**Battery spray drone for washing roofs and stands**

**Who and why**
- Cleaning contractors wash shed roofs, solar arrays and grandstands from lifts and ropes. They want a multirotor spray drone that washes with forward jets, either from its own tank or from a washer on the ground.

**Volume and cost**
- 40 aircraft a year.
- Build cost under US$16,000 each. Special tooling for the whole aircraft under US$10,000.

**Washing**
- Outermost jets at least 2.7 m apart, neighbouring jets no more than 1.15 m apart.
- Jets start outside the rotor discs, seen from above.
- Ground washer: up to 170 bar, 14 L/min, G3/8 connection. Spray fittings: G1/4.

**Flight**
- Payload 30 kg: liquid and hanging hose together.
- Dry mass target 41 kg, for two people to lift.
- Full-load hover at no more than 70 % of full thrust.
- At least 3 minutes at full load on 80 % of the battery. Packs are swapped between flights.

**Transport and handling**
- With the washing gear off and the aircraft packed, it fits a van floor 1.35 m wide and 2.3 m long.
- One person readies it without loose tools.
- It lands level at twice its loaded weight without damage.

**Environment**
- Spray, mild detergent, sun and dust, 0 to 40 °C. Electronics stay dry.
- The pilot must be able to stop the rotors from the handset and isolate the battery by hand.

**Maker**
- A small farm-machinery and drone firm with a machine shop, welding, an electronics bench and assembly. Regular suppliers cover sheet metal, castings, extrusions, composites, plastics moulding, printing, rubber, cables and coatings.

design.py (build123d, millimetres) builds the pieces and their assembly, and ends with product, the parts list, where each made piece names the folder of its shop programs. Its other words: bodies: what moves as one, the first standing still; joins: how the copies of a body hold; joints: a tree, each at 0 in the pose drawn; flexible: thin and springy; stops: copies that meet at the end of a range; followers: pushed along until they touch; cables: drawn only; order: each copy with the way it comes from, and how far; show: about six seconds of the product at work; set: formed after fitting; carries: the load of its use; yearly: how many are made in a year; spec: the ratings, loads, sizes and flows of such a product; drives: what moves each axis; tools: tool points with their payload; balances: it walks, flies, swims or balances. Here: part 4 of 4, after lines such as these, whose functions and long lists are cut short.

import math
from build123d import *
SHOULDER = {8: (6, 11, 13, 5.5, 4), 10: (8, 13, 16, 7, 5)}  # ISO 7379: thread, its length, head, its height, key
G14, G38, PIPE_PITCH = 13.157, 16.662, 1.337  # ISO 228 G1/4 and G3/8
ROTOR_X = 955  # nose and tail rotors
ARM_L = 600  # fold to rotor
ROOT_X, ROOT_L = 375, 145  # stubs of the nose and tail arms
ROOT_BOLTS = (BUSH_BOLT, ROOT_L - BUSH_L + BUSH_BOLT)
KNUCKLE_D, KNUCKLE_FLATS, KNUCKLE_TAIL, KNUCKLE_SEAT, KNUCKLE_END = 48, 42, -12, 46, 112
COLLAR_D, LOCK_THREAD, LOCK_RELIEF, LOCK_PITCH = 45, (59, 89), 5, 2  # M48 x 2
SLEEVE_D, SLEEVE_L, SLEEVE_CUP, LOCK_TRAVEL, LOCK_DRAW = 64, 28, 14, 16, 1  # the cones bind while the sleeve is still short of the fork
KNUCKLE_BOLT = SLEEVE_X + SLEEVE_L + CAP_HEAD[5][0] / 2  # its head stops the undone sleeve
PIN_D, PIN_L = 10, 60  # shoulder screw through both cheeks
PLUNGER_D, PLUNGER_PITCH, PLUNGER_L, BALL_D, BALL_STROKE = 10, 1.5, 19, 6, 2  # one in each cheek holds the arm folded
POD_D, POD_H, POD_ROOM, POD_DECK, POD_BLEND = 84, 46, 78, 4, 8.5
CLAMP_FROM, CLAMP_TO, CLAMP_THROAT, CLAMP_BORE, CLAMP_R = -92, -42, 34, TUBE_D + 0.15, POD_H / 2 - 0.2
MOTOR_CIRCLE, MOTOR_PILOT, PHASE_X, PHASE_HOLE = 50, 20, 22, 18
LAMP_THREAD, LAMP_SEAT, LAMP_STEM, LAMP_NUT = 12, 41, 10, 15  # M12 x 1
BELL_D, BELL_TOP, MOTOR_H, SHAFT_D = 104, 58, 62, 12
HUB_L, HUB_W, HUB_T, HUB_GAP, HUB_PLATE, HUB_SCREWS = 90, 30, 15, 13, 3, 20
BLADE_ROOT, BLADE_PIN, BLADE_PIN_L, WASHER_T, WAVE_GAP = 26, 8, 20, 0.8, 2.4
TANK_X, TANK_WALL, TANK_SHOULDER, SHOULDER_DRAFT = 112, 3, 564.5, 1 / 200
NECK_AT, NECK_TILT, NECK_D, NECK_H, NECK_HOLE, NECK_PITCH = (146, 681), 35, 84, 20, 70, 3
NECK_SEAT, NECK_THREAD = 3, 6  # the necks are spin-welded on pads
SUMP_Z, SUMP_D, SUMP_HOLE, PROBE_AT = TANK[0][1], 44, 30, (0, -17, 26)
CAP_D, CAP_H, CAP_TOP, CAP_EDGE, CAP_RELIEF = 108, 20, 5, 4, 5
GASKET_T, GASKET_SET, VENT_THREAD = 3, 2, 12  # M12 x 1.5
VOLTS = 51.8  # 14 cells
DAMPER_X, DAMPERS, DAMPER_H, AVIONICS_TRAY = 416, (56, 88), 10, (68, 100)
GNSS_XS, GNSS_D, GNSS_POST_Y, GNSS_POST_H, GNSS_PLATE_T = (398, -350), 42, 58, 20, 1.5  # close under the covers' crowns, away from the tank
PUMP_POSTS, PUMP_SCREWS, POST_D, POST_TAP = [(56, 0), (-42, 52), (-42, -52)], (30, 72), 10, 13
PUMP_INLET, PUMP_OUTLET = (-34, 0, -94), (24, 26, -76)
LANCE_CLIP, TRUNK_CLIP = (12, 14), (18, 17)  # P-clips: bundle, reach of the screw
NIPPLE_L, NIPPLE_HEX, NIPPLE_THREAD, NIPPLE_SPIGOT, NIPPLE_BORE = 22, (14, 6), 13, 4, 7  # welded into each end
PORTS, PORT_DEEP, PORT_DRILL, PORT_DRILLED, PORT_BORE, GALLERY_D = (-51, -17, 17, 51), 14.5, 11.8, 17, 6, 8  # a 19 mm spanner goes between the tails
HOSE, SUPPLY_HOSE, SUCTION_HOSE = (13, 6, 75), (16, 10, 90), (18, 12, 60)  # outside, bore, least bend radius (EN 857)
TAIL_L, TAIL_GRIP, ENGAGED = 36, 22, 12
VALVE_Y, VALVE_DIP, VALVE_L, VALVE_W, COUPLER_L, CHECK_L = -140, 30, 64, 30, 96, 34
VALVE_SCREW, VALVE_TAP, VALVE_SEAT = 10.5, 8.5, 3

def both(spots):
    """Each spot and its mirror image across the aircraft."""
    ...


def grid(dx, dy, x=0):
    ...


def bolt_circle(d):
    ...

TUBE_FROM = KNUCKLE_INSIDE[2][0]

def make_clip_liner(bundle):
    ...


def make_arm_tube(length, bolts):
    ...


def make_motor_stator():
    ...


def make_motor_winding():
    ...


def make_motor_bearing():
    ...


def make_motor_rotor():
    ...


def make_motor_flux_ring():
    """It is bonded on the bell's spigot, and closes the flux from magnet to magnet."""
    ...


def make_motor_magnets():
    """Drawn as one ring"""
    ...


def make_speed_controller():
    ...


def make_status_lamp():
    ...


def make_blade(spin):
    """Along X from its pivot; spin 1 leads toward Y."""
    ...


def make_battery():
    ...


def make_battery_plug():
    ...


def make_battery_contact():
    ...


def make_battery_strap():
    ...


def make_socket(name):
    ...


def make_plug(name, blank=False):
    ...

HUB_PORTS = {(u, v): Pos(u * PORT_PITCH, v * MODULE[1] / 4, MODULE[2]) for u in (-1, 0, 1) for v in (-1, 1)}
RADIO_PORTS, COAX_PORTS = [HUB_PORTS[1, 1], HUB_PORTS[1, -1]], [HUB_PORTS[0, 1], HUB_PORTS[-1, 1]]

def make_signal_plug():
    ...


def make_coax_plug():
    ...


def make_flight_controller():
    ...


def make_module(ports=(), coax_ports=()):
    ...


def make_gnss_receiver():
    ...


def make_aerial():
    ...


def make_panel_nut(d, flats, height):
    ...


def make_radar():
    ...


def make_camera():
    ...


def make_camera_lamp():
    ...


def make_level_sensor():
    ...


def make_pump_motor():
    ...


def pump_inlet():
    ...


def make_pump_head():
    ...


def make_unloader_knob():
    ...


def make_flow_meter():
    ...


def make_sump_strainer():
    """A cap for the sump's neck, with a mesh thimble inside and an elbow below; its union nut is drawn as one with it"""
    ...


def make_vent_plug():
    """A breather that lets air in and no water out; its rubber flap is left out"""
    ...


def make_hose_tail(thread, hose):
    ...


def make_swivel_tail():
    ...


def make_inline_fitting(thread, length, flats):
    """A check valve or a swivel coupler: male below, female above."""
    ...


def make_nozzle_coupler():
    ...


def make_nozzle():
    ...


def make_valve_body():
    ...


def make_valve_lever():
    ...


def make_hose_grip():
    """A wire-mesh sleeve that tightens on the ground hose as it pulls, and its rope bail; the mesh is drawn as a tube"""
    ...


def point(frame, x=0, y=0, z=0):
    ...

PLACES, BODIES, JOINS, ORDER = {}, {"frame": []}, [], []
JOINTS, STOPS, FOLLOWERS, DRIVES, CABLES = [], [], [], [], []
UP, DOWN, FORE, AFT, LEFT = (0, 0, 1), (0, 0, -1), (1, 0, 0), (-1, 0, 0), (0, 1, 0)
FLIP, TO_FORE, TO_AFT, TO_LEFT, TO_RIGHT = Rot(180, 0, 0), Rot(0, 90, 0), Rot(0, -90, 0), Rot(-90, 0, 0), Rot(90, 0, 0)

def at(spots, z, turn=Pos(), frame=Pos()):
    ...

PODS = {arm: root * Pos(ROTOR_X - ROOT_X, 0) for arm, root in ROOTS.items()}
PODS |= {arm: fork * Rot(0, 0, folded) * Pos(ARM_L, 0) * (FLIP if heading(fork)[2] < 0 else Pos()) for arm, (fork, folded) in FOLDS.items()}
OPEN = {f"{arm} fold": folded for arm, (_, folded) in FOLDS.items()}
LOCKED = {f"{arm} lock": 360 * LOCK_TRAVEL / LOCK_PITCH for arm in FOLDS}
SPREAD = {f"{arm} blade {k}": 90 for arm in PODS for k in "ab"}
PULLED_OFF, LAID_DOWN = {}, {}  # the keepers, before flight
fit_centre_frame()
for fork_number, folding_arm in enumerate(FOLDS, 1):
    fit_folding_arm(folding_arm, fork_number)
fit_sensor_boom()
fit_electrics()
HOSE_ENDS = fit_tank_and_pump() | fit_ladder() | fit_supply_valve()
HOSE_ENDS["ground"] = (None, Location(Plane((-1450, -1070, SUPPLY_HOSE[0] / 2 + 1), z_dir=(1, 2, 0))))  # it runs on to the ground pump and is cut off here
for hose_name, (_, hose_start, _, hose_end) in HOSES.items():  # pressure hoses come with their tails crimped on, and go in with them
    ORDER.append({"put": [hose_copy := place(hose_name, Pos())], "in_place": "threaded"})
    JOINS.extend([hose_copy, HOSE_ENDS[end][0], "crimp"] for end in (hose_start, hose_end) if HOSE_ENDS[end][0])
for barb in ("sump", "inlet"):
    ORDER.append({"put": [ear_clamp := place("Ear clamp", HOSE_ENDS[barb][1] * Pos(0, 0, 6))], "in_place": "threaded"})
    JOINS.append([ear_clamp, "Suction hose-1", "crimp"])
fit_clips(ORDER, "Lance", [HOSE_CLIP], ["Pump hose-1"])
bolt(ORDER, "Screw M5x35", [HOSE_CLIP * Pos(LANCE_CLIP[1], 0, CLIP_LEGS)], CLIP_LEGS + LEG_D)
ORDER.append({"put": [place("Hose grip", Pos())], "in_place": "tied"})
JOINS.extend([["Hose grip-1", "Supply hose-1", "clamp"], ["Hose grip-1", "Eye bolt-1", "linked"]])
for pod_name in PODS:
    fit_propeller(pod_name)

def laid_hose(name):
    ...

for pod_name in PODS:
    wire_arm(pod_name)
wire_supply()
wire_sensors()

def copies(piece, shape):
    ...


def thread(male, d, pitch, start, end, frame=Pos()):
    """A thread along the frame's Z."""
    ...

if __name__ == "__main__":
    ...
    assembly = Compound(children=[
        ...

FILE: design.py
        *copies("Lead clip liner", make_clip_liner(TRUNK_CLIP[0])),  # Lead clip liner
        *copies("Fixed arm tube", make_arm_tube(ROTOR_X + CLAMP_TO - ROOT_X, ROOT_BOLTS)),  # Fixed arm tube
        *copies("Folding arm tube", make_arm_tube(ARM_L + CLAMP_TO - TUBE_FROM, [KNUCKLE_BOLT - TUBE_FROM])),  # Folding arm tube
        *copies("Motor stator", make_motor_stator()),  # Motor stator
        *copies("Motor winding", make_motor_winding()),  # Motor winding
        *copies("Motor bearing", make_motor_bearing()),  # Motor bearing
        *copies("Motor rotor", make_motor_rotor()),  # Motor rotor
        *copies("Motor flux ring", make_motor_flux_ring()),  # Motor flux ring
        *copies("Motor magnets", make_motor_magnets()),  # Motor magnets
        *copies("Speed controller", make_speed_controller()),  # Speed controller
        *copies("Status lamp", make_status_lamp()),  # Status lamp
        *copies("Lamp nut", make_panel_nut(LAMP_THREAD, LAMP_NUT, 3)),  # Lamp nut
        *copies("Blade CCW", make_blade(1)),  # Blade CCW
        *copies("Blade CW", make_blade(-1)),  # Blade CW
        *copies("Battery", make_battery()),  # Battery
        *copies("Battery plug", make_battery_plug()),  # Battery plug
        *copies("Battery contact", make_battery_contact()),  # Battery contact
        *copies("Battery strap", make_battery_strap()),  # Battery strap
        *copies("Motor socket", make_socket("Motor")),  # Motor socket
        *copies("Motor plug", make_plug("Motor")),  # Motor plug
        *copies("Pump socket", make_socket("Pump")),  # Pump socket
        *copies("Pump plug", make_plug("Pump")),  # Pump plug
        *copies("Pump cap", make_plug("Pump", blank=True)),  # Pump cap
        *copies("Avionics socket", make_socket("Avionics")),  # Avionics socket
        *copies("Avionics plug", make_plug("Avionics")),  # Avionics plug
        *copies("Avionics cap", make_plug("Avionics", blank=True)),  # Avionics cap
        *copies("Inlet socket", make_socket("Inlet")),  # Inlet socket
        *copies("Inlet plug", make_plug("Inlet")),  # Inlet plug
        *copies("Flight controller", make_flight_controller()),  # Flight controller
        *copies("Signal plug", make_signal_plug()),  # Signal plug
        *copies("Coax plug", make_coax_plug()),  # Coax plug
        *copies("Power module", make_module()),  # Power module
        *copies("Radio receiver", make_module(RADIO_PORTS, COAX_PORTS)),  # Radio receiver
        *copies("Signal hub", make_module(HUB_PORTS.values())),  # Signal hub
        *copies("GNSS receiver", make_gnss_receiver()),  # GNSS receiver
        *copies("Aerial", make_aerial()),  # Aerial
        *copies("Aerial nut", make_panel_nut(6.35, 8, 2.5)),  # Aerial nut
        *copies("Radar", make_radar()),  # Radar
        *copies("Camera", make_camera()),  # Camera
        *copies("Camera lamp", make_camera_lamp()),  # Camera lamp
        *copies("Level sensor", make_level_sensor()),  # Level sensor
        *copies("Pump motor", make_pump_motor()),  # Pump motor
        *copies("Pump head", make_pump_head()),  # Pump head
        *copies("Unloader knob", make_unloader_knob()),  # Unloader knob
        *copies("Flow meter", make_flow_meter()),  # Flow meter
        *copies("Sump strainer", make_sump_strainer()),  # Sump strainer
        *copies("Vent plug", make_vent_plug()),  # Vent plug
        *copies("Hose tail", make_hose_tail(G14, HOSE)),  # Hose tail
        *copies("Valve tail", make_hose_tail(G38, HOSE)),  # Valve tail
        *copies("Supply tail", make_hose_tail(G38, SUPPLY_HOSE)),  # Supply tail
        *copies("Swivel tail", make_swivel_tail()),  # Swivel tail
        *copies("Check valve", make_inline_fitting(G14, CHECK_L, 19)),  # Check valve
        *copies("Supply coupler", make_inline_fitting(G38, COUPLER_L, 22)),  # Supply coupler
        *copies("Nozzle coupler", make_nozzle_coupler()),  # Nozzle coupler
        *copies("Nozzle", make_nozzle()),  # Nozzle
        *copies("Valve body", make_valve_body()),  # Valve body
        *copies("Valve lever", make_valve_lever()),  # Valve lever
        *copies("Right outer hose", laid_hose("Right outer hose")),  # Right outer hose
        *copies("Right inner hose", laid_hose("Right inner hose")),  # Right inner hose
        *copies("Left outer hose", laid_hose("Left outer hose")),  # Left outer hose
        *copies("Left inner hose", laid_hose("Left inner hose")),  # Left inner hose
        *copies("Feed hose", laid_hose("Feed hose")),  # Feed hose
        *copies("Pump hose", laid_hose("Pump hose")),  # Pump hose
        *copies("Suction hose", laid_hose("Suction hose")),  # Suction hose
        *copies("Supply hose", laid_hose("Supply hose")),  # Supply hose
        *copies("Hose grip", make_hose_grip()),  # Hose grip
    ])

product = {
    "name": "Six-rotor spray drone with a four-lance washing ladder",
    "yearly": 40,
    "pieces": {
        "Left side beam": {"folder": "left_side_beam", "material": "aluminium 6061-T6", "finish": "black anodised"},
        "Right side beam": {"folder": "right_side_beam", "material": "aluminium 6061-T6", "finish": "black anodised"},
        "Front upper deck": {"folder": "front_upper_deck", "material": "aluminium 6061-T6", "finish": "black anodised"},
        "Front lower deck": {"folder": "front_lower_deck", "material": "aluminium 6061-T6", "finish": "black anodised"},
        "Rear upper deck": {"folder": "rear_upper_deck", "material": "aluminium 6061-T6", "finish": "black anodised"},
        "Rear lower deck": {"folder": "rear_lower_deck", "material": "aluminium 6061-T6", "finish": "black anodised"},
        "Arm stub": {"folder": "arm_stub", "material": "aluminium 6061-T6", "finish": "black anodised"},
        "Crush tube": {"folder": "crush_tube", "material": "aluminium 6061-T6", "finish": "aluminium"},
        "Deck spacer": {"folder": "deck_spacer", "material": "aluminium 6061-T6", "finish": "aluminium"},
        "Root stub": {"folder": "root_stub", "material": "aluminium 6061-T6", "finish": "black anodised"},
        "Tail stub": {"folder": "tail_stub", "material": "aluminium 6061-T6", "finish": "black anodised"},
        "Front web": {"folder": "front_web", "material": "aluminium 6061-T6", "finish": "black anodised"},
        "Rear web": {"folder": "rear_web", "material": "aluminium 6061-T6", "finish": "black anodised"},
        "Root bush": {"folder": "root_bush", "material": "aluminium 6061-T6", "finish": "black anodised"},
        "Leg socket": {"folder": "leg_socket", "material": "aluminium 6061-T6", "finish": "black anodised"},
        "Leg": {"folder": "leg", "material": "aluminium 6061-T6", "finish": "black paint"},
        "Hose brace": {"folder": "hose_brace", "material": "aluminium 6061-T6", "finish": "black paint"},
        "Leg clamp": {"folder": "leg_clamp", "material": "aluminium 6061-T6", "finish": "black anodised"},
        "Leg saddle": {"folder": "leg_saddle", "material": "aluminium 6061-T6", "finish": "black anodised"},
        "Battery tray": {"folder": "battery_tray", "material": "aluminium 5052-H32", "finish": "black anodised"},
        "Bulkhead": {"folder": "bulkhead", "material": "aluminium 5052-H32", "finish": "black anodised"},
        "Avionics tray": {"folder": "avionics_tray", "material": "aluminium 6061-T6", "finish": "black anodised"},
        "GNSS plate": {"folder": "gnss_plate", "material": "aluminium 6061-T6", "finish": "aluminium"},
        "Power board": {"folder": "power_board", "material": "FR4", "finish": "green plastic"},
        "Pump plate": {"folder": "pump_plate", "material": "aluminium 6061-T6", "finish": "aluminium"},
        "Pump post": {"folder": "pump_post", "material": "aluminium 6061-T6", "finish": "aluminium"},
        "Hinge fork": {"folder": "hinge_fork", "material": "aluminium 7075-T6", "finish": "black anodised"},
        "Knuckle": {"folder": "knuckle", "material": "aluminium 7075-T6", "finish": "black anodised", "threads": [thread(True, KNUCKLE_D, LOCK_PITCH, *LOCK_THREAD, TO_FORE)]},
        "Lock sleeve": {"folder": "lock_sleeve", "material": "aluminium 7075-T6", "finish": "black anodised", "threads": [thread(False, KNUCKLE_D, LOCK_PITCH, SLEEVE_CUP, SLEEVE_L)]},
        "Motor mount": {"folder": "motor_mount", "material": "aluminium 6061-T6", "finish": "black anodised"},
        "Propeller hub": {"folder": "propeller_hub", "material": "aluminium 6061-T6", "finish": "black anodised"},
        "Hub plate": {"folder": "hub_plate", "material": "aluminium 6061-T6", "finish": "black anodised"},
        "Blade keeper": {"folder": "blade_keeper", "material": "foam", "finish": "black foam"},
        "Nose cover": {"folder": "nose_cover", "material": "PA12", "finish": "white paint"},
        "Tail cover": {"folder": "tail_cover", "material": "PA12", "finish": "#123c96 paint"},
        "Nose cover seal": {"folder": "nose_cover_seal", "material": "foam", "finish": "black foam"},
        "Tail cover seal": {"folder": "tail_cover_seal", "material": "foam", "finish": "black foam"},
        "Front lead seal": {"folder": "front_lead_seal", "material": "rubber EPDM", "finish": "black rubber"},
        "Rear lead seal": {"folder": "rear_lead_seal", "material": "rubber EPDM", "finish": "black rubber"},
        "Trunk seal": {"folder": "trunk_seal", "material": "foam", "finish": "black foam"},
        "Sensor boom": {"folder": "sensor_boom", "material": "PA12", "finish": "black plastic"},
        "Tank": {"folder": "tank", "material": "HDPE", "finish": "white plastic"},
        "Filler neck": {"folder": "filler_neck", "material": "HDPE", "finish": "white plastic", "threads": [thread(True, NECK_D, NECK_PITCH, NECK_THREAD, NECK_H)]},
        "Sump neck": {"folder": "sump_neck", "material": "HDPE", "finish": "white plastic", "threads": [thread(True, SUMP_D, NECK_PITCH, NECK_THREAD, NECK_H)]},
        "Tank foot": {"folder": "tank_foot", "material": "HDPE", "finish": "white plastic"},
        "Tank cap": {"folder": "tank_cap", "material": "acetal (POM)", "finish": "black plastic", "threads": [thread(False, NECK_D, NECK_PITCH, CAP_TOP - CAP_H, -CAP_RELIEF)]},
        "Cap gasket": {"folder": "cap_gasket", "material": "foam", "finish": "black foam"},
        "Tank pad": {"folder": "tank_pad", "material": "rubber EPDM", "finish": "black rubber"},
        "Rail": {"folder": "rail", "material": "aluminium 6063-T6", "finish": "aluminium"},
        "Left end member": {"folder": "left_end_member", "material": "aluminium 6063-T6", "finish": "aluminium"},
        "Right end member": {"folder": "right_end_member", "material": "aluminium 6063-T6", "finish": "aluminium"},
        "Cross member": {"folder": "cross_member", "material": "aluminium 5052-H32", "finish": "aluminium"},
        "Rail doubler": {"folder": "rail_doubler", "material": "aluminium 5052-H32", "finish": "aluminium"},
        "Left front bracket": {"folder": "left_front_bracket", "material": "aluminium 5052-H32", "finish": "aluminium"},
        "Left rear bracket": {"folder": "left_rear_bracket", "material": "aluminium 5052-H32", "finish": "aluminium"},
        "Right front bracket": {"folder": "right_front_bracket", "material": "aluminium 5052-H32", "finish": "aluminium"},
        "Right rear bracket": {"folder": "right_rear_bracket", "material": "aluminium 5052-H32", "finish": "aluminium"},
        "Lance": {"folder": "lance", "material": "stainless steel 304", "finish": "stainless steel"},
        "Lance nipple": {"folder": "lance_nipple", "material": "stainless steel 304", "finish": "stainless steel", "threads": [thread(True, G14, PIPE_PITCH, 0, -NIPPLE_THREAD)]},
        "Manifold": {"folder": "manifold", "material": "brass C360", "finish": "brass"},
        "Screw M3x6": {"bought": "ISO4762 M3x6", "finish": "stainless steel"},
        "Screw M3x10": {"bought": "ISO4762 M3x10", "finish": "stainless steel"},
        "Screw M4x10": {"bought": "ISO4762 M4x10", "finish": "stainless steel"},
        "Screw M4x20": {"bought": "ISO4762 M4x20", "finish": "stainless steel"},
        "Screw M4x30": {"bought": "ISO4762 M4x30", "finish": "stainless steel"},
        "Screw M4x40": {"bought": "ISO4762 M4x40", "finish": "stainless steel"},
        "Screw M5x12": {"bought": "ISO4762 M5x12", "finish": "stainless steel"},
        "Screw M5x25": {"bought": "ISO4762 M5x25", "finish": "stainless steel"},
        "Screw M5x35": {"bought": "ISO4762 M5x35", "finish": "stainless steel"},
        "Screw M5x40": {"bought": "ISO4762 M5x40", "finish": "stainless steel"},
        "Screw M5x55": {"bought": "ISO4762 M5x55", "finish": "stainless steel"},
        "Screw M5x60": {"bought": "ISO4762 M5x60", "finish": "stainless steel"},
        "Screw M5x65": {"bought": "ISO4762 M5x65", "finish": "stainless steel"},
        "Bolt M5x12": {"bought": "ISO4017 M5x12", "finish": "stainless steel"},
        "Bolt M5x16": {"bought": "ISO4017 M5x16", "finish": "stainless steel"},
        "Locknut M4": {"bought": "ISO10511 M4", "finish": "stainless steel"},
        "Locknut M5": {"bought": "ISO7040 M5", "finish": "stainless steel"},
        "Locknut M6": {"bought": "ISO7040 M6", "finish": "stainless steel"},
        "Locknut M8": {"bought": "ISO7040 M8", "finish": "stainless steel"},
        "Tapping screw": {"bought": "TAPPING 2.9x9.5", "finish": "stainless steel"},
        "Insert M4": {"bought": "INSERT M4x8"},
        "Insert M5": {"bought": "INSERT M5x8"},
        "Clinch nut M4": {"bought": "CLINCH M4"},
        "Pod rivet": {"bought": "blind rivet 4 x 10, dome, stainless, grip 4.5 to 6.5, set with jointing compound", "material": "stainless steel", "finish": "stainless steel", "grams": 0.9, "set": True},
        "Pod rivet mandrel": {"bought": "blind rivet 4 x 10, dome, stainless, grip 4.5 to 6.5, set with jointing compound", "material": "stainless steel", "finish": "stainless steel", "grams": 0.6},
        "Clip rivet": {"bought": "blind rivet 4.8 x 8, dome, aluminium, grip 2.5 to 4", "material": "aluminium AlMg3.5", "finish": "aluminium", "grams": 0.52, "set": True},
        "Clip rivet mandrel": {"bought": "blind rivet 4.8 x 8, dome, aluminium, grip 2.5 to 4", "material": "mild steel", "finish": "zinc steel", "grams": 0.56},
        "Blade pin": {"bought": "shoulder screw 8 x 20, M6, ISO 7379, stainless A2-70, with locking patch", "material": "stainless steel", "finish": "stainless steel", "grams": 15, "threads": [thread(True, 6, 1, -2.5, -SHOULDER[BLADE_PIN][1])]},
        "Hinge pin": {"bought": "shoulder screw 10 x 60, M8, ISO 7379, stainless A2-70", "material": "stainless steel", "finish": "stainless steel", "grams": 51, "threads": [thread(True, 8, 1.25, -2.5, -SHOULDER[PIN_D][1])]},
        "Drag screw": {"bought": "stainless grub screw M4 x 6 with nylon tip", "material": "stainless steel", "finish": "stainless steel", "grams": 0.3, "threads": [thread(True, 4, 0.7, 1, 6)]},  # steel and nylon as one piece
        "Plunger body": {"bought": "ball plunger M10 x 19, slot, stainless, heavy spring 55 to 100 N, with locking patch", "material": "stainless steel", "finish": "blackened steel", "grams": 8.9, "threads": [thread(True, PLUNGER_D, PLUNGER_PITCH, PLUNGER_L, 0)]},
        "Plunger ball": {"bought": "ball plunger M10 x 19, slot, stainless, heavy spring 55 to 100 N, with locking patch", "material": "hardened steel", "finish": "hardened steel", "grams": 0.9},
        "Eye bolt": {"bought": "eye bolt M6 x 35, 75 kg, stainless A2", "material": "stainless steel", "finish": "stainless steel", "grams": 49, "threads": [thread(True, 6, 1, 0, -35)]},
        "Washer M10": {"bought": "ISO7089 M10", "finish": "stainless steel"},
        "Large washer M5": {"bought": "large washer ISO7093 M5, 15 x 1, stainless", "material": "stainless steel", "finish": "stainless steel", "grams": 1.2},
        "Saddle washer": {"bought": "nylon saddle washer M5 for 25 mm tube", "material": "PA6", "finish": "black plastic", "grams": 0.8},
        "Wave washer": {"bought": "crest-to-crest wave spring washer 9 x 13 with flat ends, stainless, free 4.3, 60 N at 2.4, solid 1.3", "material": "stainless steel", "finish": "stainless steel", "grams": 0.6, "flexible": True},
        "Blade washer": {"bought": "ptfe washer M8, 8.4 x 16 x 0.8", "material": "PTFE", "finish": "white plastic", "grams": 0.25},
        "Hinge bush": {"bought": "bronze-backed PTFE bush 10 x 12 x 10, ISO 3547", "material": "bronze", "finish": "bronze", "grams": 2.8},
        "Standoff": {"bought": "STANDOFF M3x16"},
        "GNSS post": {"bought": "male-female hexagon standoff M3 x 20 + 6, 5.5 across flats, brass", "material": "brass", "finish": "brass", "grams": 4.45, "threads": [thread(True, 3, 0.5, -0.75, -6), thread(False, 3, 0.5, GNSS_POST_H, GNSS_POST_H - 6)]},
        "Damper": {"bought": "silicone gel mount 10 x 10 M4, two studs 10 mm, 0.4 N/mm for 30 g: 18 Hz", "material": "silicone", "finish": "black rubber", "grams": 4, "threads": [thread(True, 4, 0.7, 0, -10), thread(True, 4, 0.7, DAMPER_H, DAMPER_H + 10)]},  # gel and steel studs as one piece
        "Isolator": {"bought": "silicone isolating bush for a 10 mm hole in 4 mm plate, 18 N/mm a pair for 1 kg: 21 Hz", "material": "silicone", "finish": "black rubber", "grams": 0.85},
        "Isolator sleeve": {"bought": "flanged sleeve 7 x 13 for an M5 isolating bush, stainless", "material": "stainless steel", "finish": "stainless steel", "grams": 3},
        "Belly grommet": {"bought": "rubber grommet for a 40 mm hole, 40 x 35, 2 mm panel", "material": "rubber", "finish": "black rubber", "grams": 4, "flexible": True},
        "Ear clamp": {"bought": "stepless ear clamp 18.5, band 7 wide", "material": "stainless steel", "finish": "stainless steel", "grams": 2, "flexible": True},  # without its ear
        "Grommet": {"bought": "rubber grommet for a 20 mm hole, 20 x 15, 2 mm panel", "material": "rubber", "finish": "black rubber", "grams": 2, "flexible": True},
        "Lance clip": {"bought": "P-clip 12 mm, band 12 wide, rubber-lined stainless, M5", "material": "stainless steel", "finish": "stainless steel", "grams": 6.1, "flexible": True},
        "Lance clip liner": {"bought": "P-clip 12 mm, band 12 wide, rubber-lined stainless, M5", "material": "rubber", "finish": "black rubber", "grams": 1.4, "flexible": True},
        "Lead clip": {"bought": "P-clip 18 mm, band 12 wide, rubber-lined stainless, M5", "material": "stainless steel", "finish": "stainless steel", "grams": 7.6, "flexible": True},
        "Lead clip liner": {"bought": "P-clip 18 mm, band 12 wide, rubber-lined stainless, M5", "material": "rubber", "finish": "black rubber", "grams": 1.8, "flexible": True},
        "Fixed arm tube": {"bought": "roll-wrapped carbon fibre tube 40 x 36, cut to 538 and drilled", "material": "carbon fibre", "finish": "black plastic", "grams": 198},
        "Folding arm tube": {"bought": "roll-wrapped carbon fibre tube 40 x 36, cut to 509 and drilled", "material": "carbon fibre", "finish": "black plastic", "grams": 188},
        "Motor stator": {"bought": "brushless outrunner motor 9620, 100 KV, 52 V, 3000 W rated, 6000 W peak", "material": "steel", "finish": "blackened steel", "grams": 405, "threads": [thread(False, 4, 0.7, 0, 8, Pos(spot)) for spot in bolt_circle(MOTOR_CIRCLE)]},
        "Motor winding": {"bought": "brushless outrunner motor 9620, 100 KV, 52 V, 3000 W rated, 6000 W peak", "material": "copper", "finish": "copper", "grams": 175},
        "Motor bearing": {"bought": "brushless outrunner motor 9620, 100 KV, 52 V, 3000 W rated, 6000 W peak", "material": "steel", "finish": "steel", "grams": 21},  # both rings as one piece
        "Motor rotor": {"bought": "brushless outrunner motor 9620, 100 KV, 52 V, 3000 W rated, 6000 W peak", "material": "aluminium", "finish": "black anodised", "grams": 110, "threads": [thread(False, 4, 0.7, MOTOR_H, MOTOR_H - 10, Pos(spot)) for spot in grid(HUB_SCREWS, HUB_SCREWS)]},
        "Motor flux ring": {"bought": "brushless outrunner motor 9620, 100 KV, 52 V, 3000 W rated, 6000 W peak", "material": "steel", "finish": "black paint", "grams": 120},  # the motor's pieces share its 917 g
        "Motor magnets": {"bought": "brushless outrunner motor 9620, 100 KV, 52 V, 3000 W rated, 6000 W peak", "material": "steel", "finish": "nickel", "grams": 65},
        "Speed controller": {"bought": "potted field-oriented speed controller, 14 cells, 150 A peak, finned", "material": "aluminium", "finish": "black anodised", "grams": 150},
        "Status lamp": {"bought": "LED status lamp 12 V 1 W, M12 x 1", "material": "PC", "finish": "clear", "grams": 12, "threads": [thread(True, LAMP_THREAD, 1, 0, -LAMP_STEM)]},
        "Lamp nut": {"bought": "lamp locknut M12 x 1, 15 across flats", "material": "brass", "finish": "nickel", "grams": 2, "threads": [thread(False, LAMP_THREAD, 1, 0, 3)]},
        "Blade CCW": {"bought": "folding propeller blade 34 x 11 inch, anticlockwise, carbon-filled nylon", "material": "PA6-GF30", "finish": "black plastic", "grams": 85},
        "Blade CW": {"bought": "folding propeller blade 34 x 11 inch, clockwise, carbon-filled nylon", "material": "PA6-GF30", "finish": "black plastic", "grams": 85},
        "Battery": {"bought": "lithium battery pack 14S 51.8 V 22 Ah 35C, with protection board and thermistor", "material": "plastic", "finish": "black plastic", "grams": 7600},
        "Battery plug": {"bought": "anti-spark battery plug, 180 A, 400 A peak, keyed", "material": "PA6", "finish": "black plastic", "grams": 30},
        "Battery contact": {"bought": "anti-spark battery plug, 180 A, 400 A peak, keyed", "material": "brass", "finish": "brass", "grams": 25},
        "Battery strap": {"bought": "hook-and-loop webbing strap 20 x 650", "material": "fabric", "finish": "black fabric", "grams": 14, "flexible": True},
        "Motor socket": {"bought": "XT120 right-angle board socket, keyed, 60 A, peak 120 A", "material": "PA6", "finish": "yellow plastic", "grams": 9},
        "Motor plug": {"bought": "XT120 cable plug with hood, keyed, 60 A, peak 120 A", "material": "PA6", "finish": "yellow plastic", "grams": 9},
        "Pump socket": {"bought": "XT60 right-angle board socket, keyed, 60 A", "material": "PA6", "finish": "yellow plastic", "grams": 3.5},
        "Pump plug": {"bought": "XT60 cable plug, keyed, 60 A", "material": "PA6", "finish": "yellow plastic", "grams": 3.5},
        "Pump cap": {"bought": "XT60 blanking cap", "material": "TPE", "finish": "black plastic", "grams": 1},
        "Avionics socket": {"bought": "XT30 right-angle board socket, keyed, 30 A", "material": "PA6", "finish": "yellow plastic", "grams": 1},
        "Avionics plug": {"bought": "XT30 cable plug, keyed, 30 A", "material": "PA6", "finish": "yellow plastic", "grams": 1},
        "Avionics cap": {"bought": "XT30 blanking cap", "material": "TPE", "finish": "black plastic", "grams": 0.4},
        "Inlet socket": {"bought": "two-pole right-angle board socket with 10 mm contacts, keyed, 180 A, 400 A peak", "material": "PA6", "finish": "black plastic", "grams": 36},
        "Inlet plug": {"bought": "two-pole cable plug with 10 mm contacts and hood, keyed, 180 A, 400 A peak", "material": "PA6", "finish": "black plastic", "grams": 36},
        "Flight controller": {"bought": "flight controller with gyros, accelerometers and barometer, 5 V 5 W, on an adhesive pad", "material": "aluminium", "finish": "dark grey paint", "grams": 85},
        "Signal plug": {"bought": "six-way cable plug, keyed", "material": "PA6", "finish": "white plastic", "grams": 0.5},
        "Coax plug": {"bought": "MMCX cable plug", "material": "brass", "finish": "brass", "grams": 0.5},
        "Power module": {"bought": "power module 60 V to 12 V and 5 V, 40 W, on an adhesive pad", "material": "aluminium", "finish": "dark grey paint", "grams": 40},
        "Radio receiver": {"bought": "2.4 GHz control receiver and video transmitter, CAN port and powered Ethernet camera port, 12 V 3 W, on an adhesive pad", "material": "plastic", "finish": "dark grey plastic", "grams": 25},
        "Signal hub": {"bought": "six-port CAN hub, 12 V, on an adhesive pad", "material": "plastic", "finish": "dark grey plastic", "grams": 18},
        "GNSS receiver": {"bought": "RTK satellite receiver with compass, CAN, 12 V 1 W, on an adhesive pad", "material": "plastic", "finish": "light grey plastic", "grams": 30},
        "Aerial": {"bought": "2.4 GHz whip aerial with SMA bulkhead", "material": "plastic", "finish": "black plastic", "grams": 16, "threads": [thread(True, 6.35, 0.706, 0, 10)]},
        "Aerial nut": {"bought": "SMA panel nut 1/4-36", "material": "brass", "finish": "brass", "grams": 0.6, "threads": [thread(False, 6.35, 0.706, 0, 2.5)]},
        "Radar": {"bought": "77 GHz obstacle radar, CAN, 12 V 2 W", "material": "plastic", "finish": "black plastic", "grams": 30},
        "Camera": {"bought": "Ethernet camera 1080p with two LED lamps, 12 V 6 W", "material": "aluminium", "finish": "black anodised", "grams": 80},
        "Camera lamp": {"bought": "Ethernet camera 1080p with two LED lamps, 12 V 6 W", "material": "PC", "finish": "clear", "grams": 3},
        "Level sensor": {"bought": "optical liquid sensor M10 x 1 with seal and socket, 5 V", "material": "plastic", "finish": "black plastic", "grams": 8, "threads": [thread(True, 10, 1, 0, -8)]},
        "Pump motor": {"bought": "brushless plunger pump 52 V 900 W, 8 L/min, 50 bar, with driver and unloader", "material": "aluminium", "finish": "black paint", "grams": 1750, "threads": [thread(False, 5, 0.8, 0, 11, Pos(spot)) for spot in grid(*PUMP_SCREWS)]},
        "Pump head": {"bought": "brushless plunger pump 52 V 900 W, 8 L/min, 50 bar, with driver and unloader", "material": "brass", "finish": "brass", "grams": 950, "threads": [thread(False, G38, PIPE_PITCH, 0, -PORT_DEEP, pump_inlet()), thread(False, G14, PIPE_PITCH, 0, -PORT_DEEP, Pos(PUMP_OUTLET) * TO_LEFT)]},
        "Unloader knob": {"bought": "brushless plunger pump 52 V 900 W, 8 L/min, 50 bar, with driver and unloader", "material": "PA6", "finish": "red plastic", "grams": 30},
        "Flow meter": {"bought": "turbine flow meter G3/8 with captive seal and 12 mm hose tail, 5 V", "material": "brass", "finish": "brass", "grams": 60, "threads": [thread(True, G38, PIPE_PITCH, 0, -ENGAGED)]},
        "Sump strainer": {"bought": "tank outlet 44 x 3 with seal, strainer, union nut and 12 mm elbow tail", "material": "PP", "finish": "dark grey plastic", "grams": 52, "threads": [thread(False, SUMP_D, NECK_PITCH, -14, 0), thread(False, 10, 1, -1, -6.5, Pos(PROBE_AT) * TO_RIGHT)]},
        "Vent plug": {"bought": "one-way tank breather M12 x 1.5, opens at 3 mbar, 15 L/min at 10 mbar", "material": "PA6", "finish": "grey plastic", "grams": 2, "threads": [thread(True, VENT_THREAD, 1.5, 0, -7)]},
        "Hose tail": {"bought": "crimp hose tail DN6, G1/4 swivel male with captive seal", "material": "stainless steel", "finish": "stainless steel", "grams": 40, "threads": [thread(True, G14, PIPE_PITCH, 0, -ENGAGED)]},
        "Valve tail": {"bought": "crimp hose tail DN6, G3/8 swivel male with captive seal", "material": "stainless steel", "finish": "stainless steel", "grams": 46, "threads": [thread(True, G38, PIPE_PITCH, 0, -ENGAGED)]},
        "Supply tail": {"bought": "crimp hose tail DN10, G3/8 swivel male with captive seal", "material": "stainless steel", "finish": "stainless steel", "grams": 55, "threads": [thread(True, G38, PIPE_PITCH, 0, -ENGAGED)]},
        "Swivel tail": {"bought": "crimp hose tail DN6, G1/4 swivel nut with seal", "material": "brass", "finish": "brass", "grams": 52, "threads": [thread(False, G14, PIPE_PITCH, -ENGAGED - 1, 0)]},
        "Check valve": {"bought": "check valve G1/4, female inlet to male outlet with captive seal, opens at 0.5 bar, 250 bar", "material": "brass", "finish": "brass", "grams": 50, "threads": [thread(True, G14, PIPE_PITCH, 0, -ENGAGED), thread(False, G14, PIPE_PITCH, CHECK_L, CHECK_L - PORT_DEEP)]},
        "Supply coupler": {"bought": "swivelling quick coupler G3/8 with captive seal, 250 bar", "material": "stainless steel", "finish": "stainless steel", "grams": 170, "threads": [thread(True, G38, PIPE_PITCH, 0, -ENGAGED), thread(False, G38, PIPE_PITCH, COUPLER_L, COUPLER_L - PORT_DEEP)]},  # its two halves as one piece
        "Nozzle coupler": {"bought": "quick-release nozzle socket G1/4 with seal, 280 bar", "material": "stainless steel", "finish": "stainless steel", "grams": 50, "threads": [thread(False, G14, PIPE_PITCH, -ENGAGED - 1, 0)]},
        "Nozzle": {"bought": "quick-release flat-fan nozzle, size 015, 280 bar", "material": "stainless steel", "finish": "red plastic", "grams": 16},
        "Valve body": {"bought": "high-pressure ball valve G3/8, lever, 350 bar", "material": "stainless steel", "finish": "stainless steel", "grams": 280, "threads": [thread(False, G38, PIPE_PITCH, VALVE_L / 2, VALVE_L / 2 - PORT_DEEP, turn) for turn in (TO_FORE, TO_AFT)] + [thread(False, 5, 0.8, 0, VALVE_TAP, seat) for seat in at(both([(0, VALVE_SCREW)]), -VALVE_W / 2)]},
        "Valve lever": {"bought": "high-pressure ball valve G3/8, lever, 350 bar", "material": "stainless steel", "finish": "stainless steel", "grams": 45},
        "Right outer hose": {"bought": "wire-braid pressure hose DN6, EN 857, 225 bar, bend radius 75, right outer length", "material": "rubber NBR", "finish": "black rubber", "grams": 335, "flexible": True},
        "Right inner hose": {"bought": "wire-braid pressure hose DN6, EN 857, 225 bar, bend radius 75, right inner length", "material": "rubber NBR", "finish": "black rubber", "grams": 140, "flexible": True},
        "Left outer hose": {"bought": "wire-braid pressure hose DN6, EN 857, 225 bar, bend radius 75, left outer length", "material": "rubber NBR", "finish": "black rubber", "grams": 330, "flexible": True},
        "Left inner hose": {"bought": "wire-braid pressure hose DN6, EN 857, 225 bar, bend radius 75, left inner length", "material": "rubber NBR", "finish": "black rubber", "grams": 140, "flexible": True},
        "Feed hose": {"bought": "wire-braid pressure hose DN6, EN 857, 225 bar, bend radius 75, feed length", "material": "rubber NBR", "finish": "black rubber", "grams": 90, "flexible": True},
        "Pump hose": {"bought": "wire-braid pressure hose DN6, EN 857, 225 bar, bend radius 75, pump length", "material": "rubber NBR", "finish": "black rubber", "grams": 200, "flexible": True},
        "Suction hose": {"bought": "spiral suction hose 12 x 18", "material": "rubber EPDM", "finish": "yellow rubber", "grams": 28, "flexible": True},
        "Supply hose": {"bought": "wire-braid pressure hose DN10, EN 857, 180 bar, bend radius 90", "material": "rubber NBR", "finish": "#c0283c rubber", "grams": 565, "flexible": True},
        "Hose grip": {"bought": "lace-up hose support grip for 16 mm, stainless wire mesh, with rope bail, 100 kg", "material": "stainless steel", "finish": "stainless steel", "grams": 25},
    },
    "bodies": BODIES,
    "joins": JOINS,  # screws in tapped metal also take threadlocker
    "joints": JOINTS,
    "stops": STOPS,
    "followers": FOLLOWERS,
    "drives": DRIVES,
    "balances": True,
    "tools": [{"on": "Tank-1", "at": [TANK_X, 0, 420], "payload_kg": 30}],
    # 51.8 V from the battery (770 A), through its protection board: 145 A in a dry hover, 300 A with a full tank, 655 A for seconds, at 87 % efficiency.
    #   A made-up pair of 6 AWG leads with keyed plugs (400 A peak) goes to each power board: 337 A peak at the front, 318 A at the rear.
    #   Each board feeds three speed controllers (106 A peak, 8 AWG, XT120); each of these drives its motor by three 8 AWG leads (121 A peak) and lights its lamp.
    #   The front board also feeds the pump's driver (18 A, 25 A fuse, 14 AWG, XT60) and the power module (3 A fuse, XT30); both fuses break 10 kA at 125 V DC.
    # 12 V and 5 V from the power module, 40 W, to the flight controller, whose plugs supply and read the front satellite receiver,
    #   radar, flow meter and level sensor, and command the three front controllers and the pump.
    #   One bus cable takes 12 V and CAN to the signal hub, for the radio, the rear satellite receiver and the three rear controllers.
    #   The camera has its own Ethernet lead to the radio, which also supplies it.
    #   The two satellite receivers give the heading; the rear one's compass stands in where a wall hides the sky.
    # There are no brakes or encoders. The handset's emergency command stops all rotors; the two battery plugs isolate the aircraft.
    "cables": CABLES,
    "order": ORDER,
    "show": [
        {"move": {name: angle for name, angle in OPEN.items() if "front" in name}, "seconds": 0.8},
        {"move": {name: angle for name, angle in OPEN.items() if "rear" in name}, "seconds": 0.8},
        {"move": LOCKED, "seconds": 0.5},
        {"move": PULLED_OFF, "seconds": 0.4},
        {"move": LAID_DOWN, "seconds": 0.4},
        {"move": SPREAD, "seconds": 0.7},
        {"move": {"valve": 90}, "seconds": 0.4},
        {"move": {f"{arm} rotor": 1530 for arm in PODS}, "seconds": 2.6, "steady": True},
    ],
    "carries": [{"on": ["Tank-1"], "newtons": 300}],
    "spec": {
        "grams": 41000,
        "volts": VOLTS,
        "mates": [["Supply coupler-1", "G3/8"], ["Lance nipple-1", "G1/4"]],
        "loads": [{"on": "Motor mount-1", "newtons": 206, "way": UP, "at": point(PODS["nose"], z=POD_H / 2)},
                  {"on": "Motor mount-5", "newtons": 206, "way": UP, "at": point(PODS["right front"], z=POD_H / 2)},
                  {"in": "Manifold-1", "bar": 170}, {"in": "Lance-1", "bar": 170}],
        "flows": [{"of": "water", "bar": 170, "in": point(HOSE_ENDS["supply"][1], z=-5), "out": point(HOSE_ENDS["valve"][1], z=-5), "open": {"valve": 90}, "shut": {"valve": 0}, "bore": 5}],
    },
}
